Hello,

We are a small firm that builds conveyor maintenance machines to order for single mines. We expect to sell three a year of this one, and aim at a price of 600,000 euros each.

Our customers stop an ore conveyor whenever an idler roller fails. We want a rail-borne robot that runs along the conveyor, finds the hot roller, lifts the loaded belt while it runs, and changes the roller. Rollers weigh up to 65 kg. It should carry three spares. An operator must be able to take over from 100 m.

The belt is 1800 mm wide in a 45 degree trough, on three-roll sets 1340 mm apart. Rollers are 168 x 580 mm, with 30 mm shafts and 22 mm flats. The centre roller's axis lies 80 mm below the rail top; the wing rollers' middles lie 605 mm out and 160 mm above it. Each set has side guards 550 mm long. Raising the belt by at least 400 mm takes 116 kN in all.

The rails are 50 mm square bars on 250 x 146 mm beams with 11 mm flanges, at a gauge of 3000 mm, give or take 4. They climb 15 degrees, with crests down to 60 m radius, and are wet and dusty. We need 6 km/h on the level and 3 km/h on the slope. There is no power along the track. If the machine loses its own power, it must stay where it is and keep the belt up. It must also stop at the track's ends if its control fails.

On the move it may be 9 m long, 4 m wide and 3.5 m high above the rail. Within 1 m of the centreline, keep it 1 m above the rail. With 13 m of test track it may weigh 13 t, but the site crane lifts only 8 t at once.

Regards

**Design reasoning**

**1. What the track and the belt ask**

I size with 11.3 t. The machine and test track together are estimated at 11.4, so this is on the safe side for the machine alone.
- Slope: 11,300 × 9.81 × sin 15° = 28.7 kN.
- Belt: 116 kN, raised by at least 400 mm.
- Tool: 65 kg of roller plus the gripper.
- Stop at 6 km/h (1.67 m/s): ½ × 11,300 × 1.67² = 15.8 kJ.

**2. Two carriages, because of the crane**

One long frame would exceed the 8 t crane. I put lifts, robot and spare rollers on a front carriage, and generator, cabinet and hydraulics on a rear one. Drop-in links join them. Each carriage has two portals over the conveyor, with their underside 1265 mm above the rail.

**3. Raising a running belt**

The lifting rollers must reach a level below the rail top. A fork pushed in from outside would hit the rail beam, so hinged arms come down from above and swing in under the belt. They turn 64°, which lays the short rollers level and the long ones at 45°.

There are two lifts, 2230 mm apart, so that both pairs of arms come down between guards. With one lift, each arm would carry 58 kN. At 657 mm from the spindle's socket that gives 388 MPa in a 100 mm spindle, which yields at about 295. With two lifts an arm carries 29 kN. A stalled ram raises this to 40 kN and the spindle to 268 MPa, even with everything on the short rollers.

- **Lift:** an 80 mm ram at 160 bar gives 80 kN. It needs 58 kN plus about 10 for the moving parts. A welded block slides on two 90 mm chromed columns in bronze bushes. The rollers meet the belt after 35 of the 500 mm stroke, so the belt rises 465 mm.
- **Swing:** if the long rollers took the whole 29 kN, they would push the arm open with 29 × (1.377 − 0.508) = 25 kN m. The swing ram holds 80 kN × 0.36 m = 29 kN m.
- **Frame:** the lifts stand close to the portals, which keeps bending in the central beam low. With both lifts stalled, a portal is bent with 40 kN × 1.1 m = 44 kN m, about 115 MPa at its cable hole. S235 is enough for its channel.

**4. Grip on a wet rail**

By weight alone the wheels need a friction of tan 15° = 0.27, which wet ore dust won't give. A rack along the whole conveyor would cost far more than the machine's drives. Instead, a sprung yoke at each wheel pulls up on the rail's flange. Two springs of 458 N/mm, wound up by 28 mm, give 25.6 kN. Eight yokes and the weight press the wheels with 312 kN, and the slope then needs a grip of 0.09.

All eight wheels are driven. Each gives 420 N m on a radius of 0.1 m, so 33.6 kN together; four would give 16.8 and fail. On a 60 m crest a yoke must follow 8 mm, and it has 11. Only one rail steers. On the other the side rollers stand 6.5 mm off the bar, for the gauge error.

**5. Reaching the roller**

Price decides here: a special manipulator would need its own castings and gearboxes for three machines a year. I buy a six-axis robot for 80 kg at 2050 mm reach. Upright on the deck, its shoulder would be nearly 2 m from a wing roller, with the beam in the way. Mounted on its side on a slewing table, it has its shoulder beyond the beam, about 1.5 m from that roller.

The slewing drive gives 1370 × 76/17 = 6.1 kN m, more than the 4.2 of the robot's shoulder. Gearing, ring and pinion are bought.

The gripper has two fixed vees and a thumb between them. Its 25 mm ram at 140 bar pushes 6.9 kN on a 75 mm lever, which is 515 N m, or 3.9 kN at the pad. At a friction of 0.3 that holds 2.6 kN along the roller, against a weight of 0.64 kN. Two racks have four places: three for spares and one for the failed roller.

**6. Power on board**

Without rolling friction, three km/h on the slope takes 28.7 kN × 0.83 m/s = 24 kW. Six would take 48 kW and a larger generator, so the control limits speed by slope. A 50 kVA diesel set feeds drives, robot and an 11 kW pump. Going down, a 25 kW resistor takes the braking power. It stands in free air on the cabinet's roof, where the height limit leaves room.

Cables and hoses run largely inside the beams and legs, and hang in a loop between the carriages. The robot's harness passes through the slewing ring's centre, with a loop round the robot's base.

**7. When something fails**

Spring-closed rail clamps bite the bar without power. Eight of 30 kN, with two jaws each and a friction of 0.1, hold 48 kN. Load-holding valves keep the belt up.

At the track's ends a first cam holds the machine to a creep. A second opens a separate switch 100 mm before the buffers, and two 22 kJ buffers with 800 mm of stroke take the rest, even at 6 km/h down a 15° slope. Two of 9 kJ on 300 mm would be 9.3 kJ short there. The long stroke costs 500 mm of travel at each end, but keeps the force on the frames down. An undriven measuring wheel shows skidding.

Four thermal cameras look for hot rollers. Radio and two cameras under the hood serve the operator.

**8. Making three a year**

- Frames, arms and housings: cut and folded plate, welded, without patterns or dies. S355 for most of the loaded plate, S235 for the portals' channels, the deck, covers and enclosures. Tabs and slots locate the cross webs.
- Seats of the wheel bearings, column bushes and slewing ring: machined after welding, since welding pulls them out of line. Plates there carry extra thickness.
- Long members: sawn rectangular tube.
- Wheels, axles and the pins of arms and gripper: turned 42CrMo4; the wheels' treads are induction-hardened.
- Spindles and lifting rollers: turned S355. The rollers are lagged with polyurethane.
- Hood: aluminium sheet and tube.
- Bought: robot, gearmotors, rams, clamps, bearings, valves, generator, electronics.

**9. Order of assembly, and service**

1. Lay the track; weld both carriages.
2. Fit gearmotors, wheel units, chains, guides and clamps.
3. Roll the carriages on with slack yokes, wind up the springs, drop in the links, close the track's ends.
4. Build each lift on the bench and bolt it down; fit arms and rollers.
5. Fit slewing ring, turntable, robot and gripper; load the racks.
6. Fit generator, cabinet modules and hydraulics; pipe and wire.
7. Close the boxes, fit the hood. Test the stop circuit, then proof-load the lifts.

In service, gearmotors come out by hatches in the legs. The yokes' cheeks unscrew, so a carriage lifts off anywhere on the track.

**10. Check against the brief**

| Target | Verdict |
|---|---|
| Belt load 116 kN | Met by calculation: 2 × 80 kN, less about 10 each for moving parts |
| Belt raised 400 mm | Met: 465 |
| Roller 65 kg | Met on paper: with a gripper of about 12.5 kg, only 2.5 of the robot's 80 kg are left; to be weighed |
| Three spares | Met, with a fourth place free |
| 6 km/h; 3 km/h on 15° | Power suffices: 32.8 kN × 0.83 m/s = 27 kW of the generator's 40. Force isn't shown: rolling friction with a lever of 0.5 mm adds 312 × 0.5 / 100 + 205 × 0.5 / 40 = 4.1 kN to the slope's 28.7, which leaves only 0.8 of the 33.6 for losses in bearings, seals and chains. Before release it must be worked out with the weighed mass, and stronger gearmotors chosen if it falls short; grip on a wet rail to be tested |
| Gauge ±4 mm, 60 m crests | Met: 5.5 mm of float; yoke travel 11 for 8 |
| Stay put, keep the belt up | Clamps suffice by calculation; to be tested |
| Stop at the ends | Met by calculation, on a 15° slope too: 44 kJ for 41.6. A failed control can lose the limit of 3 km/h there, and over the last 100 mm and the buffers' 800 the weight adds 28.7 kN × 0.9 m = 25.8 kJ to the 15.8. On 300 mm it would be 27.3 kJ in all, but each buffer would push the end stops, guides, legs and frames with 27.3 / 0.6 = 46 kN on average. On 800 mm it is 41.6 / 1.6 = 26 kN, no more than 300 mm would give on the level. To be tested |
| 9 × 4 × 3.5 m | Met: about 8.07 × 3.48 × 3.07, robot folded in |
| 1 m clear over the conveyor | Met: the cable loop is lowest, at about 1.12 |
| 13 t; 8 t per lift | Estimated 11.4 t, and about 5.5 for the heavier carriage; to be weighed |
| Finding hot rollers; 100 m radio | To be tested |
| 600,000 euros | Not costed. The bought robot, sawn tube, cut plate and eight like wheel units serve it |

Weak spots that stay open:
- The pinch rollers press the flange with about 600 MPa, so its wear needs watching. How fast it wears has still to be calculated, and the mine asked how much of the 11 mm it can lose.
- The guides run only 5 mm above the rail top, so rubber sweeps at both ends of the machine wipe spilled ore off the bars ahead of them. Caked ore is still to be tried.
- Under the raised belt the robot has an estimated 75 mm to spare at a centre roller. I want that proved first on the test track.

design.py (build123d, millimetres) builds the pieces and their assembly, and ends with product, the parts list, where each made piece names the folder of its shop programs. Its other words: bodies: what moves as one, the first standing still; joins: how the copies of a body hold; joints: a tree, each at 0 in the pose drawn; stops: copies that meet at the end of a range; loops: pins that close a linkage; couples: gears, screws, belts and cables; followers: pushed along until they touch; springs: their two ends; cables: drawn only; order: each copy with the way it comes from, and how far; show: about six seconds of the product at work; stands: false if it is held, hung or bolted down; mounted: what a wall, door or bench holds; yearly: how many are made in a year; spec: the ratings, loads, sizes and flows of such a product; drives: what moves each axis; tools: tool points with their payload. Part 1 of 5:

FILE: design.py
"""A rail-borne robot that lifts a running conveyor belt and changes its idler rollers."""
import math
from collections import defaultdict
from contextlib import contextmanager
from functools import cache

from build123d import *


FIT_UP = 0.2  # play between pieces that are welded into each other
FACING = 1  # what is cut off a plate to give a flat seat
TOOLING_HOLE = 9  # for the screws that hold a plate on the mill

# Track
GAUGE, RAIL_TOP, RAIL_LONG, RAIL_BAR = 3000, 300, 6500, 50
UB_H, UB_W, UB_FLANGE, UB_WEB = 250, 146, 11, 6
TIE, TIE_PITCH, TRAVEL = (100, 50, 4), 5400, 1375
BUFFER_Z, BUFFER_D, BUFFER_STROKE, BUFFER_L, BUFFER_BOLTS = 410, 80, 800, 850, (160, 60)
STOP_PLATE, STOP_L, STOP_T, STOP_X = (200, 170, 20), 220, 15, 48
CAM_X, CAM_TOP, CAM_T, CREEP, FINAL = 200, 650, 4, 1300, 100  # inward from the rail, height, sheet; how far before the buffer the machine slows, and is cut off
CAM_L, FINAL_L = CREEP + BUFFER_STROKE, FINAL + BUFFER_STROKE  # both cams run on through the buffer's stroke
FINAL_X, FINAL_TOP, FINAL_T, FINAL_RAMP, FINAL_PRESS, PLUNGER_STROKE = 155, 240, 10, (40, 14), 5, 8

# The length of conveyor that it works on
SET_FIRST, SET_PITCH, SETS, BAD_SET, SET_BEAM = -1430, 1340, 9, 1, (2080, 110, 115)
CENTRE_IDLER, WING_IDLER, GUARD_X, GUARD, GUARD_TOP = 220, Vector(605, 460), 913, (550, 420), 765
BELT_W, BELT_T, BELT_L = 1800, 20, 12000

# Frames
PORTALS = (0, 3290, 4350, 7390)
HALF, DECK, BEAM_W, BEAM_H, PLATE, BEAM_BEND = 1575, 1715, 480, 150, 8, 10
SOFFIT = DECK - BEAM_H
LEG_T, LEG_SKIN, LEG_FOOT_W, LEG_FOOT = 170, 10, 400, 530
LEG_OUT = HALF - GAUGE / 2  # the leg's faces, from its rail
LEG_IN = LEG_OUT - LEG_T
LEG_ROOM = LEG_T - LEG_SKIN - PLATE
LEG_MID = LEG_IN + PLATE + LEG_ROOM / 2
LEG_TAPER = math.atan((BEAM_W - LEG_FOOT_W) / 2 / (SOFFIT - LEG_FOOT))
LUG_Z, LUG_R, LUG_FOOT, LUG_HOLE = 1800, 45, 110, 40
FOOT_BOLT, FOOT_W = (28, 149), 86
CABLE_HOLE, WEB_HOLE, HOSE_HOLE, EARTH_SCREWS = 160, 100, 22, 260
HATCH, HATCH_Z, HATCH_LAP, HATCH_T = (250, 510), 925, 25, 4  # the gearmotor goes in and out here
HATCH_SCREWS = (HATCH[0] + HATCH_LAP, 360)
TOW_Y, TOW_Z, TOW_PIN, HOOK_X, HOOK_T, HOOK_LOW, HOOK_TOP, HOOK_TIP = 275, 880, 40, 62, 20, 790, 940, 325
KEEPER_Z, HOOK_HOLE = TOW_Z + TOW_PIN / 2 + 5.5, 16
TOW_LONG = PORTALS[2] - PORTALS[1] - 2 * TOW_Y
SPINE_W, SPINE_TOP, SPINE_FLOOR, SPINE_TUBE = 880, 20, 10, (80, 120, 6)
SPINE_LONG, SPINE_Y = PORTALS[1] - BEAM_W, PORTALS[1] / 2
WEB_T, WEB_PITCH, WEB_SLOT, WEB_TAB, WEB_TABS = 15, 80, (200, 64), 120, 400  # two cross webs under each lift
STRINGER, STRINGER_X = (100, 150, 5), (-1515, -600, 600, 1515)
STRINGER_LONG = PORTALS[3] - PORTALS[2] - BEAM_W
DECK_T, DECK_W, DECK_PLATE = 5, 3090, 1170
FLOOR = DECK + DECK_T

# Wheel units
WHEEL_D, WHEEL_W, WHEEL_BORE = 200, 70, 60
AXLE_Z, HOUSING_LOW, HOUSING_TOP, HOUSING_SIDE, HOUSING_END = RAIL_TOP + WHEEL_D / 2, 310, 20, 32, 20
HOUSING_H = LEG_FOOT - HOUSING_TOP - HOUSING_LOW
WHEEL_BEARING, BEARING_X = (50, 90, 28), 43  # 22210 with seals
AXLE_SEAT, WHEEL_SEAT, AXLE_COLLAR, AXLE_END = WHEEL_BEARING[0] + 0.02, WHEEL_BORE + 0.08, 68, -80  # m6 and u6
CAP_D, CAP_T, CAP_SCREWS, CAP_SEAT, AXLE_FLOAT = 130, 10, 55, LEG_OUT - FACING, 0.4
HOUSING_TOOLING = 280
END_BOLTS = [(x, z) for x in (-28, 28) for z in (346, 485)]
CHAIN_PITCH, CHAIN_ROLLER, SPROCKET_TEETH, CHAIN_SPAN = 25.4, 15.88, 18, 14  # ISO 606 16B-1
SPROCKET_R = CHAIN_PITCH / 2 / math.sin(math.pi / SPROCKET_TEETH)
SPROCKET_X, SPROCKET_L, SPROCKET_T, SPROCKET_BORE = 87, 50, 16, 45
KEY_W, KEY_H, KEY_L, KEY_DEPTH, KEY_AT = 14, 9, 45, 5.5, (SPROCKET_L - 1) / 2  # DIN 6885
MOTOR_Z, MOTOR_BOLTS, MOTOR_TOP, MOTOR_PILOT, CHAIN_TAKE_UP = AXLE_Z + CHAIN_SPAN * CHAIN_PITCH, (200, 100), 380, 60, 10
JACK_LUG, JACK_X, JACK_Z, JACK_SCREW = (22, 36, 12), 7.5, MOTOR_Z - 67, 45
COVER_W, COVER_LOW, COVER_TOP, COVER_DEEP, SHEET = 330, 305, 860, 83, 3
COVER_SCREWS = [(y, z) for y in (-140, 140) for z in (570, 835)]
GUIDE_ROOM, GUIDE_LOW, GUIDE_TOP, GUIDE_BACK, GUIDE_T, GUIDE_DEEP, YOKE_T = 172, 305, 530, 20, 20, 100, 25
GUIDE_W, GUIDE_NOSE = GUIDE_ROOM + 2 * YOKE_T, GUIDE_BACK + GUIDE_DEEP
FOLLOWER_D, FOLLOWER_W, FOLLOWER_STUD, FOLLOWER_THREAD = 52, 24, 20, (19.5, 40.5)  # KR52
FOLLOWER_X, FOLLOWER_Y = (RAIL_BAR + FOLLOWER_D) / 2 + 1, GUIDE_BACK + GUIDE_DEEP / 2
FLOAT_D, FLOAT_X = 47, 55  # KR47 on the far rail: they stand 6.5 off the bar, so that only the near rail steers
PINCH_D, PINCH_W, PINCH_STUD, PINCH_SEAT, PINCH_BOSS = 80, 35, 30, 64, (60, 50)  # NUKR80: it runs 28 to 63 from the rail's middle, and at full float 3.5 inside the toe
PINCH_Z, YOKE_PLAY = UB_H - UB_FLANGE - PINCH_D / 2, 0.5
PINCH_DOWN, PINCH_UP = 11, 5  # the yoke's travel: enough for a crest of 50 m radius and a dip of 150 m
BRIDGE, BRIDGE_Z, CHEEK_SCREWS, SPRING_SEAT_T, SPRING_X = (60, 40), 358, 30, 25, 38
POST_D, POST_GUIDE, POST_HEAD, PINCH_SCREW = 36, 25, 12, 200
SPRING_D, SPRING_BORE, SPRING_Z = 63, 38, BRIDGE_Z + BRIDGE[1] + PINCH_UP + SPRING_SEAT_T
SPRING_L = 124  # 28 under its free length: two give 25.6 kN
NOSE_Z, NOSE_SCREWS, SWEEP, SWEEP_STRIP = GUIDE_LOW + GUIDE_T / 2, 44, (70, 25, 6), (70, 20, 4)  # what is screwed to a guide's shelf
GAUGE_WHEEL, GAUGE_WHEEL_Y, PLUNGER_Y = (64, 12), 70, 28
CLAMP_STROKE, JAW_T = 7, 8
CLAMP_CLEAR = 14  # over the flange and over the bar, which rise under a clamp on a crest
CLAMP_LOW = UB_H + CLAMP_CLEAR
JAW_Z, JAW_H = CLAMP_LOW + 21, 38
SCANNER_Z, SCANNER_SCREWS, SCANNER_AIM, HOSE_Z, STOP_Z, STOP_SCREWS = 610, 100, 50, 560, 1150, 88

# Lifts
STATIONS, LIFT, SWING = (525, 2755), 500, 64
PIVOT_X, PIVOT_Z, PIVOT_PIN = 100, 1805, 60
BASE_L, BASE_W, BASE_T, BASE_BOLTS = 740, 204, 25 - FACING, (680, 120)
PIVOT_SEAT, PIVOT_FLANGE, PIVOT_BORE, ARM_FLOAT = 70, 6, PIVOT_PIN + 0.2, 1.5
COLUMN_X, COLUMN_D, COLUMN_L, COLUMN_BOLTS = 210, 90, 825, 28
COLUMN_FIT, PIN_LOCK = COLUMN_D - 0.2, 37.5
SLEEVE_D, SLEEVE_BORE, SLEEVE_L, SLEEVE_SEAT, SLEEVE_SPIGOT, BUSH_L = 152.4, 92.4, 410, 100, 25, 80
SLEEVE_FOOT = (148, 40)  # inside the block; it is held by this for boring
WIPER_L, UPPER_BUSH = 8, COLUMN_L - LIFT - BUSH_L  # the upper bush stays on its column at full lift
BLOCK_L, BLOCK_ROOM, BLOCK_T, BLOCK_LOW, BLOCK_TOP = 630, SLEEVE_D + FIT_UP, 25, DECK + BASE_T, 1885
BLOCK_W, BLOCK_H = BLOCK_ROOM + 2 * BLOCK_T, BLOCK_TOP - BLOCK_T - BLOCK_LOW
COLUMN_CAP_L, COLUMN_CAP_WALL = 450, 3
RAM_BORE, RAM_ROD, RAM_TUBE, RAM_PIN, RAM_FORK, RAM_EYE = 80, 45, 95, 35, 66, 50
RAM_NOSE, RAM_GLAND, RAM_BOSS_BORE, LUG_SEAT = 100, 55, RAM_PIN + 0.2, 39
LIFT_BOLTS, ANCHOR, LUG_T = (70, 136), (345, 2090), 25

# Lifting arms, measured from the pivot: outward, up
ARM_W, CHEEK_T, CHEEK_BEND, ROOT_R, ARM_TOP_T = 440, 15, 45, 75, 12
ARM_INNER, ARM_CROTCH, ARM_TAPER, ARM_END, ARM_LOW, ARM_HIGH = 60, 283, 460, 1060, 405, 598
KNEE_W, KNEE_T, KNEE_TAIL, KNEE_SKIN, KNEE_BEND, KNEE_OUTER, KNEE_INNER = 170, 12, 860, 10, 24, 165, 140
KNEE_ROOM = KNEE_W - 2 * KNEE_T
CROTCH_R, ARM_FLANGE_T, ARM_FLANGE_W = 90, 15, 60  # a flange runs inside each cheek's inner edge, round the crotch
ARM_FLANGE_END, ARM_FLANGE_TIP = 150, 6  # how far it stops short of the root, and its width where it runs out at the knee
CHEEK_INSET = (ARM_W - KNEE_W) / 2 - CHEEK_T
CHEEK_INSET += CHEEK_T * (1 - math.cos(math.atan2(CHEEK_INSET, ARM_END - ARM_TAPER)))  # its square end lands on the knee
RAM_POINT, VALVE_POINT, VALVE_SCREWS, BOSS_SPIGOT, RAM_BOSS_SPIGOT = (930, 465), (185, 410), 80, 100, 55
CUFF, SPLAY, TROUGH, TO_ELBOW, ELBOW_FACE, ELBOW_D = Vector(1360, 145), 19, 45, 660, 42, 140
ELBOW_OFFSET = 10  # away from the belt, so that the elbow lies 19 under the rollers' surface
SPINDLE_UP = Vector(0, 1).rotate(Axis.Z, SPLAY)
SPINDLE_OUT = Vector(1, 0).rotate(Axis.Z, SPLAY)
ROLLER_D, LONG_ROLLER, SHORT_ROLLER, ROLLER_GAP, ELBOW_HOLE = 168, 610, 290, 4, 16
SHELL_D, ROLLER_BORE = 159, 139  # the steel tube under the lagging
ROLLER_BEARINGS = {"Long": (100, 150, 50), "Short": (100, 150, 24)}  # 24020, which aligns itself, and 6020
JOURNAL, COLLAR_D, COLLAR_L, ROLLER_FLOAT = ROLLER_BEARINGS["Long"][0], 112, 45, 0.4
SOCKET_D, SOCKET_L, DOWEL_AT, DOWEL_D, SPRING_PIN_L, BULKHEAD_T = 125, 135, 62, 16, 120, 20
BULKHEAD_DRAIN = 15
HAND_HOLE, HAND_HOLE_AT = (250, 120), 160
SPINDLE_D, PILOT_D, PILOT_L, WELD_LAND, WELD_BEVEL = JOURNAL - 0.01, 24, 15, 32, 24
LONG_SPINDLE = TO_ELBOW - ELBOW_FACE + SOCKET_L
SHORT_SPINDLE = SHORT_ROLLER + 2 * ROLLER_GAP - COLLAR_L + ROLLER_FLOAT  # its end washer and screw lie inside the shell
RAM_SPAN = Vector(PIVOT_X + RAM_POINT[0] - ANCHOR[0], PIVOT_Z + RAM_POINT[1] - ANCHOR[1])
SWING_STROKE = (RAM_SPAN - Vector(RAM_POINT) + Vector(RAM_POINT).rotate(Axis.Z, -SWING)).length - RAM_SPAN.length  # its end stops the arms 48 apart

# Swivel, arm and gripper
SWIVEL_Y, RING_MODULE, RING_TEETH, PINION_TEETH, RING_H, RING_BOLTS = 1370, 8, 76, 17, 62, (220, 270)
RING_FACE, RING_FLANGE = RING_H - 10, 28  # width of the teeth, and what lies under the inner race's screws
PINION_Y = -RING_MODULE * (RING_TEETH + PINION_TEETH) / 2
TABLE_R, TABLE_T, POST_T, GUSSET_Y, GUSSET_T = 290, 25 - FACING, 25 - FACING, 170, 15
RING_SEAT, SEAT_T, DOWEL = (490, 280), 12 - 2 * FACING, (10, 20)
SEAT_FACED, TABLE_FACED, POST_FACED, TOOLING_R = (386, 500), (480, 640), (356, 680), 160  # each seat is faced between these diameters
POST_LOW = DECK + SEAT_T + RING_H + TABLE_T
MOUNT, MOUNT_H, MOUNT_T, SWIVEL_BOLTS, MOUNT_TOOLING = (260, 210), 121, 20, 170, (188, 100)
PEDESTAL_T, PEDESTAL_INSET, PEDESTAL_DEEP = 15, 10, 165
SWIVEL_PILOT, PINION_SHAFT, SWIVEL_PLUG = 160, 70, 380
ROBOT_X, ROBOT_Z, ROBOT_FOOT, ROBOT_BOLTS = 335, 1990, 480, (410, 300)
J1_FACE, J2_AT, LOWER_ARM, J3_OFFSET, J4_FACE, FOREARM, J6_FACE, FLANGE_T = 355, (150, 565), 870, 170, 190, 826, 160, 15
J2_FACE, J3_FACE, J5_FACE, J2_POSE, J3_POSE = -60, -85, 74, 8, 77
AXIS_SIZES = {"main": (325, 110, 174, 260), "elbow": (230, 80, 130, 200), "roll": (160, 60, 110, 90), "wrist": (130, 45, 90, 80)}  # reducer across, long; motor across, long
STEMS, UNION_L = {"roll": 32, "wrist": 22}, 35  # J4 to J6 are hollow: a stem on the output runs back into a rotary union with slip rings
# Lofted links: distance along, offset sideways, width, depth
LOWER_ARM_ROWS = [(0, -132, 270, 130), (75, -135, 260, 133), (150, -142, 245, 135), (330, -190, 205, 125), (520, -202, 190, 115), (660, -196, 185, 112), (770, -158, 195, 112), (870, -146, 205, 108)]
TURRET_ROWS = [(375, 30, 290, 170), (440, 32, 300, 170), (520, 30, 290, 165), (590, 28, 230, 150)]
CASING_ROWS = [(-150, 12, 170, 150), (-110, 12, 220, 180), (20, 12, 240, 186), (120, 6, 200, 174), (187, 0, 168, 164)]
FOREARM_ROWS = [(0, 0, 160, 160), (110, 0, 156, 156), (300, 0, 128, 128), (520, 0, 112, 112), (600, 14, 116, 126), (680, 52, 124, 150)]
ARM_PAD_AT, BOLT_HEAD = 520, (18, 6)
FOREARM_PORT = 440  # the wrist's leads leave the forearm here
TOOL_BOLTS, TOOL_PILOT, TOOL_RECESS, PILOT_SEAT = 62.5, 80, 6, 70  # ISO 9409-1-125-6-M10
GRIP_PLATE, GRIP_CHEEK, THUMB_T, GRIP_PIN, THUMB_PIN, GRIP_OPEN = (150, 190, 12), 12, 20, 25, 12, 35
GRIP_CENTRE, GRIP_PIVOT, GRIP_ANCHOR, GRIP_TAIL, THUMB_ANGLE, PAD = (0, 205), (115, 125), (-85, 50), (115, 50), 35, (44, 6)
VEE, CHEEK_PAD, FINGER_T, SPACER_D = 35, (40, 4), 14, 34  # each flank of the vee lies so many degrees off the thumb's push
EYE_Z, EYE_SCREWS, EYE_AIM = 28, 60, 40

# Hood, racks and deck boxes
HOOD_W, HOOD_FRONT, HOOD_REAR, HOOD_TOP, FASCIA, HOOD_T, HOOD_BEND = 3130, 775, 2490, 2825, 140, 4, 6
HOOD_WAIST, HOOD_FOOT, HOOD_BOLTS, HOOD_RIB, HOOD_RIB_X = (900, 2250), 60, (-330, -110, 110, 330), (50, 50, 3), 600
RIB_LOW = HOOD_TOP - HOOD_T - HOOD_RIB[1]
HOOD_POST_X, HOOD_POST_L = 390, RIB_LOW - DECK - 12  # posts and inner ribs are the frames that take the wind
CAMERA_SCREWS, CAMERA_PAD = 80, (110, 40, 10)
RACK_X, RACK_Y, RACK_W, RACK_H, RACK_T, RACK_FLANGE, RACK_REACH, RACK_LEVELS = 1262, 92, 625, 670, 6, 75, 128, (245, 585)  # a roller seats up to 6 off the middle
IDLER_D, IDLER_L, IDLER_SHAFT, IDLER_FLATS, IDLER_SHOULDER, IDLER_END = 168, 580, 30, 22, 300.5, 317.5
BOX_L, BOX_W, BOX_H, BOX_T, CLEAT, CLEAT_SCREWS = 540, 415, 240, 2, (40, 6, 300), 240
BOX_NOTCH = (400, 70)  # hoses leave toward the lift
CORD_GRIP, CORD_Y, CORD_Z, CORD_X, CORD_SCREWS = (200, 22, 57), 190, 45, (20, 60, -60), 176
MANIFOLD_X, MANIFOLD_H, MANIFOLD_BOLTS = 160, 110, 270
BOARD, BOARD_HOLES, BOARD_POST = (110, 80, 1.6), (100, 70), 12
SOLENOIDS, SUPPLY_PLUG, PLC_PLUG = (-90, -45, 0, 45, 90), (-35, -28), (10, -14)  # along the manifold, and on the board
SOLENOID_PLUGS, SENSOR_PLUGS = [(0.4 * y, 28) for y in SOLENOIDS], [(13 * k - 3, -28) for k in range(3)]
BOARD_CASE, CASE_WALL, CASE_LID, CASE_SCREWS = (150, 116, 50), 3, 4, (136, 102)
BOARD_Z = MANIFOLD_H + CASE_WALL + BOARD_POST

# Rear deck: length across the belt, depth along it, height
HOUSE, HOUSE_Y, HOUSE_LIP, HOUSE_INTAKE, SKID = (3000, 1520, 1275), 6620, 115, 95, (80, 120, 10)
GENSET_X, GENSET_BOLTS, AIR_DUCT, AIR_DUCT_Z = -560, (1500, 660), (590, 820, 60), 670
HOUSE_RAIL, RAIL_LEVELS, STUD_X, ROOF_RIB, RIB_PITCH = (40, 40, 3), (60, 1130), 720, (40, 60, 3), 460
ROOF_LAP = 15
ROOF_STRIP = HOUSE[1] / 2 + ROOF_LAP - RIB_PITCH / 2  # the roof's cross seam lies on the second rib
HOUSE_RAIL_L, STUD_L = HOUSE[0] - 120, RAIL_LEVELS[1] - RAIL_LEVELS[0] - HOUSE_RAIL[1]
DOORWAY, DOOR_AT, DOOR_LAP, DOOR_DEEP, DOOR_GAP = (600, 980), (360, 590), 20, 25, 1
LOCK_X, LOCK_D, LOCK_DEEP, HINGE, HINGE_PITCH = DOORWAY[0] / 2 - 32, 20, SHEET + DOOR_GAP + DOOR_DEEP, (16, 100), 760
DOOR_SWING, DOOR_SHORT_SWING = 145.5, 102  # until it meets its panel, or the main switch
CABINET, CABINET_AT, CABINET_LIP, PLINTH = (1880, 950, 1182), (-360, 4675), 30, (80, 40, 4)
RETURN, PANEL_SCREW, FAN_AT, FAN_D, FAN_SCREWS = 50, 28, (-135, 755), 520, 242
FAN_HOLE, FAN_RING = 440, 6
SILL_SCREWS, SEAL_AT, SEAL = (-460, 0, 460), 36, (12, 6)
CLINCH_HOLE, CLINCH_H = 8.7, 4  # M6
MOUNTING_Y, MOUNTING_W, MOUNTING_T = 80, 1500, 6  # the plate in the cabinet, within an arm's length of the doors
FOOTPLATE, FOOTPLATE_LIP, BRACKET_T, BRACKET_PITCH = (1900, 520), 50, 8, 600  # in front of the cabinet's doors
# Modules on it: width, height, depth, and where they hang
MODULES = {"Servo drive": ((130, 330, 250), [(-680 + 150 * k, 880) for k in range(5)]), "Robot controller": ((480, 420, 330), [(-505, 330)]),
           "Contactor": ((90, 150, 130), [(60 + 110 * k, 900) for k in range(4)]), "Brake chopper": ((140, 300, 220), [(600, 880)]),
           "Power supply": ((190, 150, 130), [(640, 560)]), "PLC": ((330, 130, 110), [(350, 560)]), "Safety controller": ((160, 130, 120), [(85, 560)]),
           "Radio": ((130, 170, 60), [(85, 260)]), "Battery": ((260, 200, 170), [(600, 260)]), "Vision computer": ((200, 150, 90), [(-125, 260)]),
           "Breakers": ((240, 150, 110), [(-130, 560)]), "Earth bar": ((200, 80, 50), [(310, 260)])}
# Units on the cabinet's front: width, height, depth, the gland that goes through the sheet, and where they hang
FRONT_UNITS = {"Isolator": ((140, 160, 120), 80, (-800, 160)), "Beacon": ((110, 110, 60), 20, (-800, 980)), "Display": ((300, 220, 40), 20, (0, 290))}
TANK, TANK_AT, TANK_T, TANK_RIM, RIM_T, LID_T = (750, 780, 600), (1075, 5050), 4, 28, 10, 12
GASKET_T, DRAIN_AT, DRAIN_L = 3, (300, 0), 18
GAUGE_AT, GAUGE_STUDS = (-280, 430), 254
TANK_WALL, LID_Z = TANK[2] - RIM_T, TANK[2] + 0.8 * GASKET_T
PUMP_AT, PUMP_BOLTS, FILTER_AT, FILLER_AT = (-145, 150), 182, (280, -290), (280, 200)
PAD_PLATE, PAD_BOLTS, COOLER_AT, RELIEF_AT = (200, 160, 20), (150, 110), (1325, 4420), (-85, 350)
RESISTOR, RESISTOR_X, RESISTOR_FEET, RESISTOR_LEG = (800, 500, 300), -450, 700, 60  # on the cabinet's roof
ROOF_GLAND, GLAND_D, GLAND_CABLES = (100, -330), 50, ((16, (-7, 0)), (8, (9, 6)), (6, (9, -6)))  # the resistor's three cables leave the cabinet here

# Earth lugs
RING_TERMINAL_BARE_HOLE = 8.4  # hole in the palm
RING_TERMINAL_BARE_B = 13  # palm width
RING_TERMINAL_BARE_T = 2.0  # palm thickness
RING_TERMINAL_BARE_L = 30  # length overall
RING_TERMINAL_BARE_TUBE = 7.5  # tube diameter
RING_TERMINAL_BARE_INNER = 5.5  # tube bore
RING_TERMINAL_BARE_BARREL = 11  # tube length for the crimp

CLEAR = {4: 4.5, 5: 5.5, 6: 6.6, 8: 9, 10: 11, 12: 13.5, 16: 17.5, 20: 22}
PITCH = {4: 0.7, 5: 0.8, 6: 1, 8: 1.25, 10: 1.5, 12: 1.75, 16: 2, 20: 2.5}
# DIN 471: groove, thickness, back, lug's height, its hole, its width, gap
CIRCLIPS = {12: (11.5, 1, 1.8, 3.3, 1.7, 3.4, 3.3), 35: (33, 1.5, 3.9, 5.6, 2.5, 5, 5)}
ON_FLOOR = (Align.CENTER, Align.CENTER, Align.MIN)
UP, DOWN, OUT, IN, AFT, FORE = (0, 0, 1), (0, 0, -1), (1, 0, 0), (-1, 0, 0), (0, 1, 0), (0, -1, 0)


# ---------------------------------------------------------------- shapes that many pieces share

def grid(wide, high, x=0, y=0):
    return [(x + i * wide / 2, y + j * high / 2) for i in (-1, 1) for j in (-1, 1)]


def pair(apart, x=0, y=0):
    return [(x - apart / 2, y), (x + apart / 2, y)]


def ring(radius, count, start=0, x=0, y=0):
    return [(x + radius * math.cos(a), y + radius * math.sin(a)) for a in (math.radians(start + 360 * k / count) for k in range(count))]


def box_of(low, high):
    """Size and middle of the box between two corners."""
    return [b - a for a, b in zip(low, high)], tuple((a + b) / 2 for a, b in zip(low, high))


def touch(point, centre, radius, side):
    """Where a line from point touches a circle; side 1 is anticlockwise from point, seen from the centre."""
    spoke = Vector(point) - Vector(centre)
    return Vector(centre) + spoke.normalized().rotate(Axis.Z, side * math.degrees(math.acos(radius / spoke.length))) * radius


def leg_face(z):
    """How far the leg's tapered edge lies from its middle at height z."""
    return LEG_FOOT_W / 2 + (z - LEG_FOOT) * math.tan(LEG_TAPER)


def outline(*points):
    """A polygon as a face, whichever way round it is given."""
    points = [Vector(p) for p in points]
    anticlockwise = sum(a.cross(b).Z for a, b in zip(points, points[1:] + points[:1])) > 0
    return Face(Wire.make_polygon(points if anticlockwise else points[::-1]))


def folded(points, t, r):
    """Section of a sheet that runs through points, with its thickness on the left and bends of inside radius r."""
    points = [Vector(p) for p in points]
    ways = [(b - a).normalized() for a, b in zip(points, points[1:])]
    lefts = [Vector(-w.Y, w.X) for w in ways]
    beside = [p + (a + b) * (t / (1 + a.dot(b))) for p, a, b in zip(points, lefts[:1] + lefts, lefts + lefts[-1:])]
    face = outline(*points, *beside[::-1])
    for k in range(1, len(points) - 1):
        outer, inner = (points[k], beside[k]) if ways[k - 1].cross(ways[k]).Z > 0 else (beside[k], points[k])
        for corner, radius in ((outer, r + t), (inner, r)):
            face = face.fillet_2d(radius, [face.vertices().sort_by_distance(corner)[0]])
    return face


def channel(wide, high, t, r):
    return folded([(-wide / 2, high), (-wide / 2, 0), (wide / 2, 0), (wide / 2, high)], t, r)


def drilled(*holes, plane=Plane.XY, deep=400):
    """Cutters for round holes, each given as (diameter, places), square to plane and deep to both sides."""
    return [Solid.make_cylinder(d / 2, 2 * deep, Plane(plane.from_local_coords((*tuple(p)[:2], -deep)), x_dir=plane.x_dir, z_dir=plane.z_dir)) for d, places in holes for p in places]


def plate(long, wide, t, *holes, corner=0):
    """A rectangular plate on z = 0, with round holes."""
    with BuildPart() as piece:
        with BuildSketch():
            RectangleRounded(long, wide, corner) if corner else Rectangle(long, wide)
            for d, places in holes:
                with Locations(*places):
                    Circle(d / 2, mode=Mode.SUBTRACT)
        extrude(amount=t)
    return piece.part


def turned(*profile, holes=()):
    """A piece turned about z from its half section (diameter, z), with bolt holes along z."""
    with BuildPart() as piece:
        with BuildSketch(Plane.XZ):
            add(outline(*[(d / 2, z) for d, z in profile]))
        revolve(axis=Axis.Z)
        if holes:
            add(drilled(*holes), mode=Mode.SUBTRACT)
    return piece.part


def bush(bore, outside, long, edge=0.5, holes=()):
    """A plain ring on z = 0 with chamfered edges."""
    return turned((bore + 2 * edge, 0), (outside - 2 * edge, 0), (outside, edge), (outside, long - edge), (outside - 2 * edge, long), (bore + 2 * edge, long), (bore, long - edge), (bore, edge), holes=holes)


def washer(d, t, screw):
    with BuildPart() as disc:
        Cylinder(d / 2, t, align=ON_FLOOR)
        Hole(CLEAR[screw] / 2)
    return disc.part


def shaft(d, long, edge=1):
    return turned((0, 0), (d - 2 * edge, 0), (d, edge), (d, long - edge), (d - 2 * edge, long), (0, long))


def tapped(d, deep, places, plane):
    """Cutters for blind holes from plane downward, ending in the drill's point."""
    drill = d - PITCH.get(d, 0)
    hole = Solid.revolve(Plane.XZ * outline((0, 1), (d / 2, 1), (d / 2, -deep), (drill / 2, -deep), (drill / 2, -deep - 3 * PITCH[d]), (0, -deep - 3 * PITCH[d] - 0.3 * drill)), 360, Axis.Z)
    return [plane * Pos(*p) * hole for p in places]


def hollow_section(size, long, *holes):
    """Rectangular tube along z, about its middle; holes go through its upper (+y) wall, at (x, z)."""
    wide, high, wall = size
    with BuildPart() as tube:
        with BuildSketch():
            RectangleRounded(wide, high, 2 * wall)
            RectangleRounded(wide - 2 * wall, high - 2 * wall, wall, mode=Mode.SUBTRACT)
        extrude(amount=long / 2, both=True)
        if holes:
            add(drilled(*holes, plane=Plane.XZ.offset(-high / 2), deep=wall + 1), mode=Mode.SUBTRACT)
    return tube.part


def tray(long, wide, high, t):
    """A box folded from one sheet, open upward, with relieved corner-to-corner seams."""
    with BuildPart() as box:
        for plane, across, along in ((Plane.XZ, long, wide), (Plane.YZ, wide, long)):
            with BuildSketch(plane):
                add(channel(across, high, t, t))
            extrude(amount=along / 2 - 3 * t, both=True)
            with BuildSketch(plane):
                with Locations(*pair(across - t, y=high / 2 + 1.5 * t)):
                    Rectangle(t, high - 3 * t)
            extrude(amount=along / 2 - t - 0.3, both=True)
    return box.part


def blocks(*corners, edge=0):
    """Boxes for the outside of a bought unit, each between two corners."""
    solids = [Solid.make_box(*(size := box_of(low, high)[0]), Plane(low)) for low, high in corners]
    return [s.fillet(edge, s.edges()) for s in solids] if edge else solids


def rod(d, start, end):
    return Solid.make_cylinder(d / 2, (Vector(end) - Vector(start)).length, Plane(start, z_dir=Vector(end) - Vector(start)))


def gear_outline(module, teeth, thinner=0.3):
    """Involute teeth of 20 degrees, the first along +x."""
    pitch = module * teeth / 2
    base, root, tip = pitch * math.cos(math.radians(20)), pitch - 1.25 * module, pitch + module
    involute = lambda r: math.tan(a := math.acos(min(base / r, 1))) - a
    half = lambda r: math.degrees((math.pi * module - 2 * thinner) / 4 / pitch + involute(pitch) - involute(r))
    at = lambda r, angle: Vector(r, 0).rotate(Axis.Z, angle)
    radii, edges = (root, pitch, tip), []
    for middle in (360 * k / teeth for k in range(teeth)):
        rise, fall = [at(r, middle - half(r)) for r in radii], [at(r, middle + half(r)) for r in radii[::-1]]
        edges += [Edge.make_three_point_arc(*rise), Edge.make_line(rise[-1], fall[0]), Edge.make_three_point_arc(*fall), Edge.make_line(fall[-1], at(root, middle + 360 / teeth - half(root)))]
    return Face(Wire(edges))


# ---------------------------------------------------------------- track

def make_rail_beam():
    with BuildPart() as beam:
        with BuildSketch(Plane.XZ):
            with Locations((0, UB_H / 2)):
                Rectangle(UB_WEB, UB_H)
            with Locations((0, UB_FLANGE / 2), (0, UB_H - UB_FLANGE / 2)):
                Rectangle(UB_W, UB_FLANGE)
        extrude(amount=RAIL_LONG / 2, both=True)
    return beam.part


def make_rail_bar():  # two lie end to end on each beam
    return plate(RAIL_BAR, RAIL_LONG / 2, RAIL_BAR)


def make_rail_tie():
    return hollow_section(TIE, GAUGE - UB_WEB)


def make_end_stop():  # two stand behind each stop plate
    high = RAIL_BAR + STOP_PLATE[1]
    with BuildPart() as stop:
        with BuildSketch():
            add(outline((0, 0), (STOP_L, 0), (STOP_L, 30), (40, high), (0, high)))
        extrude(amount=STOP_T)
    return stop.part


def make_stop_plate():
    middle = BUFFER_Z - RAIL_TOP - STOP_PLATE[1] / 2
    return plate(*STOP_PLATE, (BUFFER_D + 1, [(0, middle)]), (12, grid(*BUFFER_BOLTS, y=middle)))


def make_buffer():  # two take the machine's 42 kJ at full speed down 15 degrees with 28 kN each; drawn at rest and in one
    with BuildPart() as buffer:
        add(plate(BUFFER_BOLTS[0] + 30, BUFFER_BOLTS[1] + 40, 20, (CLEAR[12], grid(*BUFFER_BOLTS)), corner=8))
        nose, tail = BUFFER_L - BUFFER_STROKE - 20, -BUFFER_STROKE - 120
        add(turned((0, tail), (BUFFER_D - 4, tail), (BUFFER_D, tail + 2), (BUFFER_D, nose), (45, nose), (45, BUFFER_L - 20), (60, BUFFER_L - 20), (60, BUFFER_L - 2), (56, BUFFER_L), (0, BUFFER_L)))
    return buffer.part


def make_limit_cam():  # the machine creeps while its limit switch sees this
    with BuildPart() as cam:
        with BuildSketch(Plane.XZ):
            add(folded([(-CAM_X - CAM_T, CAM_TOP - UB_FLANGE), (-CAM_X - CAM_T, 0), (-30, 0)], CAM_T, CAM_T + 2))
        extrude(amount=CAM_L / 2, both=True)
        with BuildSketch(Plane.YZ.offset(-CAM_X)):
            with Locations((0, CAM_TOP / 2 - 25)):
                RectangleRounded(CAM_L - 300, CAM_TOP - 180, 30)
        extrude(amount=-CAM_T, mode=Mode.SUBTRACT)
    return cam.part


def make_final_cam():  # its edge presses the final switch's plunger, and keeps it pressed as far as the machine can go
    top, (run, rise) = FINAL_TOP - UB_FLANGE, FINAL_RAMP
    with BuildPart() as cam:
        with BuildSketch(Plane.XZ):
            add(folded([(-FINAL_X - FINAL_T / 2, top), (-FINAL_X - FINAL_T / 2, 0), (-30, 0)], FINAL_T, FINAL_T + 2))
        extrude(amount=FINAL_L / 2 + run, both=True)
        with BuildSketch(Plane.YZ):
            add([outline((s * FINAL_L / 2, top), (s * (FINAL_L / 2 + run), top), (s * (FINAL_L / 2 + run), top - rise)) for s in (-1, 1)])
        extrude(amount=-2 * FINAL_X, mode=Mode.SUBTRACT)
    return cam.part


def wing_plane(side):
    """In the middle of a wing roller, with z up along it and x along the belt."""
    return Plane((side * WING_IDLER.X, 0, WING_IDLER.Y), x_dir=AFT, z_dir=Vector(side, 0).rotate(Axis.Y, -side * TROUGH))


def make_idler_set(wings):  # frame and rollers in one
    seat = IDLER_SHOULDER + 1
    rollers = [Plane((0, 0, CENTRE_IDLER), x_dir=AFT, z_dir=OUT), *map(wing_plane, wings)]
    with BuildPart() as idlers:
        Box(*SET_BEAM, align=ON_FLOOR)
        with BuildSketch(Plane.YZ.offset(GUARD_X), Plane.YZ.offset(-GUARD_X - 10)):
            with Locations((0, GUARD_TOP - GUARD[1] / 2)):
                RectangleRounded(*GUARD, 35)
            Rectangle(SET_BEAM[1], GUARD_TOP, align=(Align.CENTER, Align.MIN))
        extrude(amount=10)
        add(blocks(*[((x - 3, -45, 100), (x + 3, 45, CENTRE_IDLER + 40)) for x, _ in pair(2 * seat + 6)]))
        for side in (-1, 1):
            for z, long in ((-seat - 6, 200), (seat, 138)):
                with BuildSketch(wing_plane(side).offset(z)):
                    with Locations((0, side * (40 - long) / 2)):
                        Rectangle(70, long + 40)
                    if side not in wings:  # the slot takes the shaft's flats from above, and the roller's weight keeps it there
                        half = [(IDLER_FLATS / 2 + 1, -IDLER_SHAFT / 2), (IDLER_FLATS / 2 + 1, 20), (IDLER_FLATS, 40)]
                        add(outline(*[(x, side * y) for x, y in half], *[(-x, side * y) for x, y in half[::-1]]), mode=Mode.SUBTRACT)
                extrude(amount=6)
        for plane in rollers:
            add([plane * rod(IDLER_D, (0, 0, -IDLER_L / 2), (0, 0, IDLER_L / 2)), plane * rod(IDLER_SHAFT, (0, 0, -seat - 12), (0, 0, seat + 12))])
    return idlers.part


def make_conveyor_belt():  # it lifts as one length
    slope, floor = Vector(1, 0).rotate(Axis.Z, TROUGH), CENTRE_IDLER + IDLER_D / 2
    on_wing = WING_IDLER + slope.rotate(Axis.Z, 90) * (IDLER_D / 2)
    corner = on_wing - slope * ((on_wing.Y - floor) / slope.Y)
    edge = corner + slope * (BELT_W / 2 - corner.X)
    with BuildPart() as belt:
        with BuildSketch(Plane.XZ):
            add(folded([(-edge.X, edge.Y), (-corner.X, corner.Y), corner, edge], BELT_T, 100))
        extrude(amount=BELT_L / 2, both=True)
    return belt.part


# ---------------------------------------------------------------- portals and frames

def make_portal_beam():
    with BuildPart() as beam:
        with BuildSketch(Plane.YZ):
            add(channel(BEAM_W, BEAM_H, PLATE, BEAM_BEND))
        extrude(amount=HALF - LEG_SKIN, both=True)
        add(drilled((CABLE_HOLE, [(0, 0)]), (8, [(MANIFOLD_X, y) for y, _ in pair(MANIFOLD_BOLTS)] + pair(CORD_SCREWS, y=-CORD_Y)), deep=20), mode=Mode.SUBTRACT)
        with BuildSketch(Plane.XZ.offset(BEAM_W / 2)):  # cable way into the carriage
            with Locations((0, BEAM_H / 2 + 5)):
                SlotOverall(2 * WEB_HOLE, 0.6 * WEB_HOLE)
        extrude(amount=-PLATE, mode=Mode.SUBTRACT)
    return beam.part


def make_portal_soffit():
    return plate(2 * (HALF - LEG_SKIN), BEAM_W - 2 * PLATE, PLATE, (CABLE_HOLE, [(0, 0)]), (WEB_HOLE, pair(GAUGE + 2 * LEG_MID)), (8, pair(EARTH_SCREWS)))


def make_leg_outer():
    side = [(LEG_FOOT_W / 2, LEG_FOOT), (BEAM_W / 2, SOFFIT), (BEAM_W / 2, DECK), (LUG_FOOT, DECK), tuple(touch((LUG_FOOT, DECK), (0, LUG_Z), LUG_R, 1))[:2]]
    with BuildPart() as leg:
        with BuildSketch():
            add(outline(*side, *[(-y, z) for y, z in side[::-1]]))
            with Locations((0, LUG_Z)):
                Circle(LUG_R)
                Circle(LUG_HOLE / 2, mode=Mode.SUBTRACT)
            for wide, places in ((MOTOR_PILOT + 0.6, [(0, MOTOR_Z)]), (CLEAR[12], grid(*MOTOR_BOLTS, y=MOTOR_Z))):
                with Locations(*places):  # the gearmotor slides in these to set the chain
                    SlotCenterToCenter(CHAIN_TAKE_UP, wide, rotation=90, mode=Mode.SUBTRACT)
        extrude(amount=LEG_SKIN)
        add(drilled((8, COVER_SCREWS)), mode=Mode.SUBTRACT)
    return leg.part


def make_leg_inner():
    with BuildPart() as leg:
        with BuildSketch():
            add(outline((-LEG_FOOT_W / 2, LEG_FOOT), (LEG_FOOT_W / 2, LEG_FOOT), (BEAM_W / 2, SOFFIT), (-BEAM_W / 2, SOFFIT)))
            with Locations((0, HATCH_Z)):
                RectangleRounded(*HATCH, 12, mode=Mode.SUBTRACT)
        extrude(amount=PLATE)
        add(drilled((8, pair(SCANNER_SCREWS, y=SCANNER_Z) + grid(*HATCH_SCREWS, y=HATCH_Z)), (HOSE_HOLE, [(0, SCANNER_Z), (0, HOSE_Z)])), mode=Mode.SUBTRACT)
    return leg.part


def make_jack_lug():  # its screw lifts the gearmotor by its pilot, to tension the chain
    return plate(*JACK_LUG, (8, [(JACK_X - JACK_LUG[0] / 2, 0)]))


def make_leg_hatch():
    return plate(HATCH[0] + 2 * HATCH_LAP, HATCH[1] + 2 * HATCH_LAP, HATCH_T, (CLEAR[8], grid(*HATCH_SCREWS)), corner=12)


def make_leg_edge():
    return plate(LEG_ROOM, SOFFIT - LEG_FOOT, PLATE)


def make_button_edge():  # a leg's edge that carries a stop button
    height = (STOP_Z - (SOFFIT + LEG_FOOT) / 2) / math.cos(LEG_TAPER)
    return plate(LEG_ROOM, SOFFIT - LEG_FOOT, PLATE, (5, pair(STOP_SCREWS, y=height)), (20, [(0, height)]))


def make_leg_foot():
    return plate(LEG_ROOM, FOOT_W, 20, (16, pair(2 * FOOT_BOLT[0], -LEG_MID)))


def make_tow_hook():
    slot = TOW_PIN + 0.6
    with BuildPart() as hook:
        with BuildSketch() as shape:
            add(outline((leg_face(HOOK_LOW), HOOK_LOW), (HOOK_TIP, HOOK_LOW), (HOOK_TIP, HOOK_TOP), (leg_face(HOOK_TOP), HOOK_TOP)))
            fillet(shape.vertices().group_by(Axis.X)[-1], 10)
            with Locations((TOW_Y, HOOK_TOP)):
                SlotCenterToCenter(2 * (HOOK_TOP - TOW_Z), slot, rotation=90, mode=Mode.SUBTRACT)
        extrude(amount=HOOK_T)
        add(rod(CLEAR[10], (HOOK_TIP, KEEPER_Z, HOOK_T / 2), (TOW_Y, KEEPER_Z, HOOK_T / 2)), mode=Mode.SUBTRACT)  # keeper screw
        add(drilled((HOOK_HOLE, [(TOW_Y, HOOK_LOW + 27)])), mode=Mode.SUBTRACT)
        add(tapped(10, 24, [(KEEPER_Z, HOOK_T / 2)], Plane.YZ.offset(TOW_Y - slot / 2)), mode=Mode.SUBTRACT)
    return hook.part


def make_tow_bar():
    with BuildPart() as bar:
        with BuildSketch():
            SlotCenterToCenter(TOW_LONG, 80)
            with Locations(*pair(TOW_LONG)):
                Circle(TOW_PIN / 2 + 0.2, mode=Mode.SUBTRACT)
        extrude(amount=HOOK_T)
    return bar.part


def make_tow_pin():
    return shaft(TOW_PIN, 2 * (HOOK_X + HOOK_T) + 6, 2)


def make_grommet(hole, t, over):  # lines a hole in a plate of thickness t
    bore, lip = hole - 12, hole + 2 * over
    return turned((bore + 4, -4), (lip - 4, -4), (lip, 0), (hole, 0), (hole, t), (lip, t), (lip - 4, t + 4), (bore + 4, t + 4), (bore, t + 2), (bore, -2))


def make_spine_top():
    lifts, swivel = [y - SPINE_Y for y in STATIONS], SWIVEL_Y - SPINE_Y
    walls = (HOOD_FRONT + HOOD_FOOT * 0.6 - SPINE_Y, HOOD_REAR - HOOD_FOOT * 0.6 - SPINE_Y)
    return plate(SPINE_W, SPINE_LONG, SPINE_TOP, (16, [p for y in lifts for p in grid(*BASE_BOLTS, y=y)] + ring(RING_BOLTS[0], 8, y=swivel)),
                 (12, [(x, y) for x in HOOD_BOLTS for y in walls]),
                 (100, [p for y in lifts for p in pair(2 * COLUMN_X, y=y)]), (50, [(0, y) for y in lifts] + [(-220, swivel + PINION_Y - 100)]), (CABLE_HOLE, [(0, swivel)]))


def web_places():
    return [y for station in STATIONS for y, _ in pair(WEB_PITCH, station)]


def make_spine_floor():  # the webs' tabs are welded in its slots from below
    with BuildPart() as floor:
        with BuildSketch():
            Rectangle(SPINE_W, SPINE_LONG)
            with Locations(*[p for y in web_places() for p in pair(WEB_TABS, y=y - SPINE_Y)]):
                Rectangle(WEB_TAB + 2 * FIT_UP, WEB_T + 2 * FIT_UP, mode=Mode.SUBTRACT)
        extrude(amount=SPINE_FLOOR)
    return floor.part


def make_spine_web():  # two carry a lift's 80 kN from its rod to the tubes; the cables pass through the slot
    high = SPINE_TUBE[1]
    with BuildPart() as web:
        with BuildSketch():
            Rectangle(SPINE_W - 2 * SPINE_TUBE[0], high)
            with Locations(*pair(WEB_TABS, y=-(high + SPINE_FLOOR) / 2)):
                Rectangle(WEB_TAB, SPINE_FLOOR)
            RectangleRounded(*WEB_SLOT, 20, mode=Mode.SUBTRACT)
        extrude(amount=WEB_T)
    return web.part


def make_spine_tube():
    return hollow_section(SPINE_TUBE, SPINE_LONG)


def make_stringer():
    return hollow_section(STRINGER, STRINGER_LONG)


def make_deck_plate():
    return plate(DECK_W, DECK_PLATE, DECK_T, (CABLE_HOLE, [(0, (BEAM_W - DECK_PLATE) / 2)]))


def make_footplate():
    long, deep = FOOTPLATE
    with BuildPart() as step:
        with BuildSketch(Plane.YZ):
            add(folded([(0, 0), (deep, 0), (deep, FOOTPLATE_LIP)], DECK_T, DECK_T))
        extrude(amount=long / 2, both=True)
    return step.part


def make_footplate_bracket():
    reach, root = FOOTPLATE[1] - 4 * DECK_T, BEAM_H - DECK_T
    with BuildPart() as bracket:
        with BuildSketch():
            add(outline((0, 0), (reach, 0), (reach, -40), (0, -root)))
        extrude(amount=BRACKET_T)
    return bracket.part


# ---------------------------------------------------------------- wheel units

def make_housing_top():
    return plate(2 * LEG_OUT, LEG_FOOT_W, HOUSING_TOP, (CLEAR[16], grid(2 * FOOT_BOLT[0], 2 * FOOT_BOLT[1])))


def make_housing_side():  # bored and spot-faced for the bearing cap after welding
    axle = AXLE_Z - HOUSING_LOW - HOUSING_H / 2
    with BuildPart() as side:
        add(plate(LEG_FOOT_W - 2 * HOUSING_END, HOUSING_H, HOUSING_SIDE, (WHEEL_BEARING[1], [(0, axle)]), (8, ring(CAP_SCREWS, 3, 90, y=axle)), (TOOLING_HOLE, pair(HOUSING_TOOLING))))
        with Locations((0, axle, HOUSING_SIDE)):
            Cylinder(CAP_D / 2 + 1, 2 * FACING, mode=Mode.SUBTRACT)
    return side.part


def make_housing_end():
    return plate(2 * LEG_OUT, HOUSING_H, HOUSING_END, (16, [(x, z - HOUSING_LOW - HOUSING_H / 2) for x, z in END_BOLTS]))


def make_wheel():  # its tread is smooth and hardened
    return bush(WHEEL_BORE, WHEEL_D, WHEEL_W, 1.5)


def keyway(z):
    return Plane((SPROCKET_BORE / 2 - KEY_DEPTH, 0, z), x_dir=UP, z_dir=OUT) * make_key()


def make_axle():
    inside, seat, press, end = BEARING_X, AXLE_SEAT, WHEEL_SEAT, SPROCKET_X + SPROCKET_L - 1
    with BuildPart() as axle:
        add(turned((0, AXLE_END), (seat - 2, AXLE_END), (seat, AXLE_END + 1), (seat, -inside), (press - 2, -inside), (press, 2 - inside), (press, WHEEL_W / 2), (AXLE_COLLAR, WHEEL_W / 2), (AXLE_COLLAR, inside), (seat, inside),
                   (seat, SPROCKET_X - 0.5), (seat - 1, SPROCKET_X), (SPROCKET_BORE, SPROCKET_X), (SPROCKET_BORE, end - 1), (SPROCKET_BORE - 2, end), (0, end)))
        add(keyway(SPROCKET_X + KEY_AT), mode=Mode.SUBTRACT)
        add(tapped(10, 24, [(0, 0)], Plane.XY.offset(end)), mode=Mode.SUBTRACT)
    return axle.part


def make_bearing_cap():  # its spigot holds the outer ring
    bore, pilot, spigot = WHEEL_BEARING[0] + 1, WHEEL_BEARING[1] - 0.1, CAP_SEAT - BEARING_X - WHEEL_BEARING[2] - AXLE_FLOAT
    return turned((bore, 1), (pilot - 10, 1), (pilot - 10, -spigot), (pilot - 1, -spigot), (pilot, 0.5 - spigot), (pilot, 0), (CAP_D, 0), (CAP_D, CAP_T - 1), (CAP_D - 2, CAP_T), (bore, CAP_T), holes=[(CLEAR[8], ring(CAP_SCREWS, 3, 90))])


def make_sprocket_washer():
    return washer(60, 6, 10)


def make_shaft_washer():
    return washer(48, 6, 12)


def make_chain_cover():
    with BuildPart() as cover:
        add(tray(COVER_W, COVER_TOP - COVER_LOW, COVER_DEEP, SHEET))
        add(drilled((CLEAR[8], [(y, z - (COVER_TOP + COVER_LOW) / 2) for y, z in COVER_SCREWS]), deep=SHEET + 1), mode=Mode.SUBTRACT)
    return cover.part

def make_guide_back():
    middle = (LEG_FOOT + GUIDE_LOW) / 2
    return plate(GUIDE_W, LEG_FOOT - GUIDE_LOW, GUIDE_BACK, (CLEAR[16], [(x, z - middle) for x, z in END_BOLTS]))


def make_guide_cheek():  # it is screwed to the bridge, so that a carriage can be lifted off anywhere
    half, end = GUIDE_DEEP / 2 - YOKE_PLAY, (0, PINCH_Z)
    side = [(half, GUIDE_TOP), (half, GUIDE_LOW), tuple(touch((half, GUIDE_LOW), end, PINCH_D / 2, -1))[:2]]
    with BuildPart() as cheek:
        with BuildSketch():
            add(outline(*side, *[(-y, z) for y, z in side[::-1]]))
            with Locations(end):
                Circle(PINCH_D / 2)
                Circle((PINCH_BOSS[1] + FIT_UP) / 2, mode=Mode.SUBTRACT)
        extrude(amount=YOKE_T)
        add(drilled((CLEAR[16], pair(CHEEK_SCREWS, y=BRIDGE_Z + BRIDGE[1] / 2))), mode=Mode.SUBTRACT)
    return cheek.part


def make_pinch_boss():  # bored after welding, and tilted by the 0.2 degrees that the pinch spreads the yoke, so that its roller lies flat; drawn square
    (d, spigot), bore, long = PINCH_BOSS, PINCH_STUD, GUIDE_W / 2 - PINCH_SEAT
    return turned((bore + 2, 0), (spigot - 2, 0), (spigot, 1), (spigot, YOKE_T), (d, YOKE_T), (d, long - 1), (d - 2, long), (bore + 2, long), (bore, long - 1), (bore, 1))


def shelf(follower_x):
    with BuildPart() as ledge:
        add(plate(GUIDE_ROOM - 2 * YOKE_PLAY, GUIDE_DEEP, GUIDE_T, (FOLLOWER_STUD, pair(2 * follower_x))))
        add(tapped(8, 16, pair(NOSE_SCREWS), Plane((0, GUIDE_DEEP / 2, GUIDE_T / 2), x_dir=OUT, z_dir=AFT)), mode=Mode.SUBTRACT)
    return ledge.part


def make_guide_shelf():
    return shelf(FOLLOWER_X)


def make_float_shelf():
    return shelf(FLOAT_X)


def make_spring_seat():  # its edge meets the buffer at the end of the track
    return plate(GUIDE_ROOM - 2 * YOKE_PLAY, GUIDE_DEEP, SPRING_SEAT_T, (POST_GUIDE, pair(2 * SPRING_X)))


def make_guide_bridge():  # with two cheeks it makes the yoke, which the springs lift until its rollers pinch the flange
    with BuildPart() as bridge:
        add(plate(GUIDE_ROOM, *BRIDGE, (16, pair(2 * SPRING_X))))
        for s in (-1, 1):
            add(tapped(16, 28, pair(CHEEK_SCREWS), Plane((s * GUIDE_ROOM / 2, 0, BRIDGE[1] / 2), x_dir=AFT, z_dir=(s, 0, 0))), mode=Mode.SUBTRACT)
    return bridge.part


def make_spring_post():  # its screw draws it down on the bridge, and so winds the spring up; 28 back, the yoke hangs free
    seat = SPRING_Z - BRIDGE_Z - BRIDGE[1]
    bore, stem, shoulder, neck, top = CLEAR[16], POST_GUIDE - 0.2, seat + PINCH_DOWN, seat + SPRING_L, seat + SPRING_L + POST_HEAD
    return turned((bore, 0), (stem - 1, 0), (stem, 0.5), (stem, shoulder), (POST_D - 1, shoulder), (POST_D, shoulder + 0.5), (POST_D, neck), (SPRING_D, neck), (SPRING_D, top - 1), (SPRING_D - 2, top), (bore, top))


def make_pinch_spring():
    with BuildPart() as spring:
        Cylinder(SPRING_D / 2, SPRING_L, align=ON_FLOOR)
        Hole(SPRING_BORE / 2)
    return spring.part


def make_cam_follower(d):
    return turned((0, -FOLLOWER_W - 1), (d, -FOLLOWER_W - 1), (d, -1), (36, -1), (36, 0), (FOLLOWER_STUD, 0), (FOLLOWER_STUD, FOLLOWER_THREAD[1]), (0, FOLLOWER_THREAD[1]))


def make_pinch_roller():  # 12.8 kN on its width press the flange with 600 MPa
    return turned((0, -PINCH_W - 1), (PINCH_D - 2, -PINCH_W - 1), (PINCH_D, -PINCH_W), (PINCH_D, -2), (PINCH_D - 2, -1), (52, -1), (52, 0), (PINCH_STUD, 0), (PINCH_STUD, 62), (PINCH_STUD - 2, 63), (0, 63))


def make_rail_sweep():  # it wipes ore and water off the bar ahead of the wheels
    return plate(*SWEEP, (CLEAR[8], pair(NOSE_SCREWS, y=NOSE_Z - RAIL_TOP - SWEEP[1] / 2)))


def make_sweep_strip():
    return plate(*SWEEP_STRIP, (CLEAR[8], pair(NOSE_SCREWS)))


def nose_foot(left, right):
    """The foot of a unit on the edge of a guide's shelf, in the guide's frame."""
    with BuildPart() as foot:
        add(blocks(((left, GUIDE_NOSE, GUIDE_LOW), (right, GUIDE_NOSE + 6, GUIDE_LOW + 30))))
        add(drilled((CLEAR[8], pair(NOSE_SCREWS, y=NOSE_Z)), plane=Plane.XZ), mode=Mode.SUBTRACT)
    return foot.part


def gauge_axis(x=0):
    return x, GUIDE_NOSE + GAUGE_WHEEL_Y, RAIL_TOP + GAUGE_WHEEL[0] / 2


def make_rail_encoder():  # its spring arm is drawn in one with it
    _, y, z = gauge_axis()
    with BuildPart() as encoder:
        add([nose_foot(-50, 35), *blocks(((-50, GUIDE_NOSE, GUIDE_LOW + 6), (-38, y, GUIDE_LOW + 30))), rod(58, gauge_axis(-32), gauge_axis(-90))])
        add([rod(10.1, gauge_axis(), gauge_axis(-70)), rod(20.2, gauge_axis(-49.9), gauge_axis(-60.1))], mode=Mode.SUBTRACT)
    return encoder.part


def make_measuring_wheel():
    d, wide = GAUGE_WHEEL
    return turned((0, -69), (10, -69), (10, -60), (20, -60), (20, -50), (10, -50), (10, -wide / 2), (d, -wide / 2), (d, wide / 2), (0, wide / 2))


def plunger_axis(z):
    return FINAL_X, GUIDE_NOSE + PLUNGER_Y, FINAL_TOP - FINAL_PRESS + z


def make_final_switch():
    x, y, z = plunger_axis(36)
    with BuildPart() as switch:
        add([nose_foot(-35, FINAL_X), *blocks(((x - 20, GUIDE_NOSE, z + 14), (x + 20, y + 20, z + 100)), edge=3), rod(26, plunger_axis(36), plunger_axis(56))])
        add([rod(12.1, plunger_axis(30), plunger_axis(60)), rod(20.1, plunger_axis(60), plunger_axis(66 + PLUNGER_STROKE))], mode=Mode.SUBTRACT)
    return switch.part


def make_final_plunger():  # its roller is drawn in one with it
    centre = Vector(plunger_axis(10))
    with BuildPart() as plunger:
        add([rod(20, centre - Vector(OUT) * 3, centre + Vector(OUT) * 3), rod(12, centre, plunger_axis(60)), rod(20, plunger_axis(60), plunger_axis(66))])
    return plunger.part


def make_clamp_body():  # both jaws close on the bar; the outer one is drawn open, with the body
    face = RAIL_BAR / 2 + CLAMP_STROKE
    with BuildPart() as clamp:
        add(blocks(((-72, 0, RAIL_TOP + CLAMP_CLEAR), (72, 105, 505)), edge=6))
        add(blocks(((face, 15, CLAMP_LOW), (70, 95, 320)), ((-70, 15, CLAMP_LOW), (-face - JAW_T, 95, 320))))
        add([rod(CLEAR[16], (x, 0, z), (x, 105, z)) for x, z in END_BOLTS], mode=Mode.SUBTRACT)
        add([rod(26, (x, GUIDE_BACK, z), (x, 105, z)) for x, z in END_BOLTS], mode=Mode.SUBTRACT)
        add(rod(30.1, (-65, 55, JAW_Z), (-face - JAW_T, 55, JAW_Z)), mode=Mode.SUBTRACT)
    return clamp.part


def make_clamp_jaw():
    face = -RAIL_BAR / 2 - CLAMP_STROKE
    with BuildPart() as jaw:
        add(blocks(((face - JAW_T, 20, JAW_Z - JAW_H / 2), (face, 90, JAW_Z + JAW_H / 2))))
        add(rod(30, (-64, 55, JAW_Z), (face - JAW_T, 55, JAW_Z)))
    return jaw.part


def make_gearmotor():  # z is its output axis, from the mounting face
    pilot = SPROCKET_X - LEG_OUT + LEG_SKIN - 1
    with BuildPart() as motor:
        add(blocks(((-70, -70, -148), (70, 70, 0)), ((-68, 60, -142), (68, MOTOR_TOP - 50, -6)), edge=5))
        add(Pos(0, 0, -36) * plate(MOTOR_BOLTS[0] + 36, MOTOR_BOLTS[1] + 36, 36, corner=12))  # its bolts lie outside the chain
        add([rod(110, (0, MOTOR_TOP - 75, -74), (0, MOTOR_TOP - 20, -74)), rod(28, (0, MOTOR_TOP - 25, -74), (0, MOTOR_TOP, -74)), rod(MOTOR_PILOT, (0, 0, 0), (0, 0, pilot))])
        add([rod(50.1, (0, 0, -120), (0, 0, pilot)), rod(90.4, (0, 0, -60.2), (0, 0, -39.8))], mode=Mode.SUBTRACT)
        add(tapped(12, 24, grid(*MOTOR_BOLTS), Plane.XY), mode=Mode.SUBTRACT)
    return motor.part


def make_gearmotor_shaft():
    shoulder = SPROCKET_X - LEG_OUT + LEG_SKIN
    end = shoulder + SPROCKET_L - 1
    with BuildPart() as output:
        add(turned((0, -119), (50, -119), (50, -60), (90, -60), (90, -40), (50, -40), (50, shoulder), (SPROCKET_BORE, shoulder), (SPROCKET_BORE, end - 1), (SPROCKET_BORE - 2, end), (0, end)))
        add(keyway(shoulder + KEY_AT), mode=Mode.SUBTRACT)
        add(tapped(10, 24, [(0, 0)], Plane.XY.offset(end)), mode=Mode.SUBTRACT)
    return output.part


def make_sprocket():
    seat = CHAIN_ROLLER / 2 + 0.15
    with BuildPart() as sprocket:
        with BuildSketch(Plane.XY.offset(SPROCKET_L - SPROCKET_T)):
            Circle(SPROCKET_R + 6)
            with PolarLocations(SPROCKET_R, SPROCKET_TEETH):
                Circle(seat, mode=Mode.SUBTRACT)
                add(outline((-3, -7.4), (8, -12), (8, 12), (-3, 7.4)), mode=Mode.SUBTRACT)
        extrude(amount=SPROCKET_T)
        Cylinder(40, SPROCKET_L, align=ON_FLOOR)
        add([rod(SPROCKET_BORE + 0.03, (0, 0, 0), (0, 0, SPROCKET_L)), *blocks(((0, -KEY_W / 2, 0), (SPROCKET_BORE / 2 + 3.8, KEY_W / 2, SPROCKET_L)))], mode=Mode.SUBTRACT)
    return sprocket.part
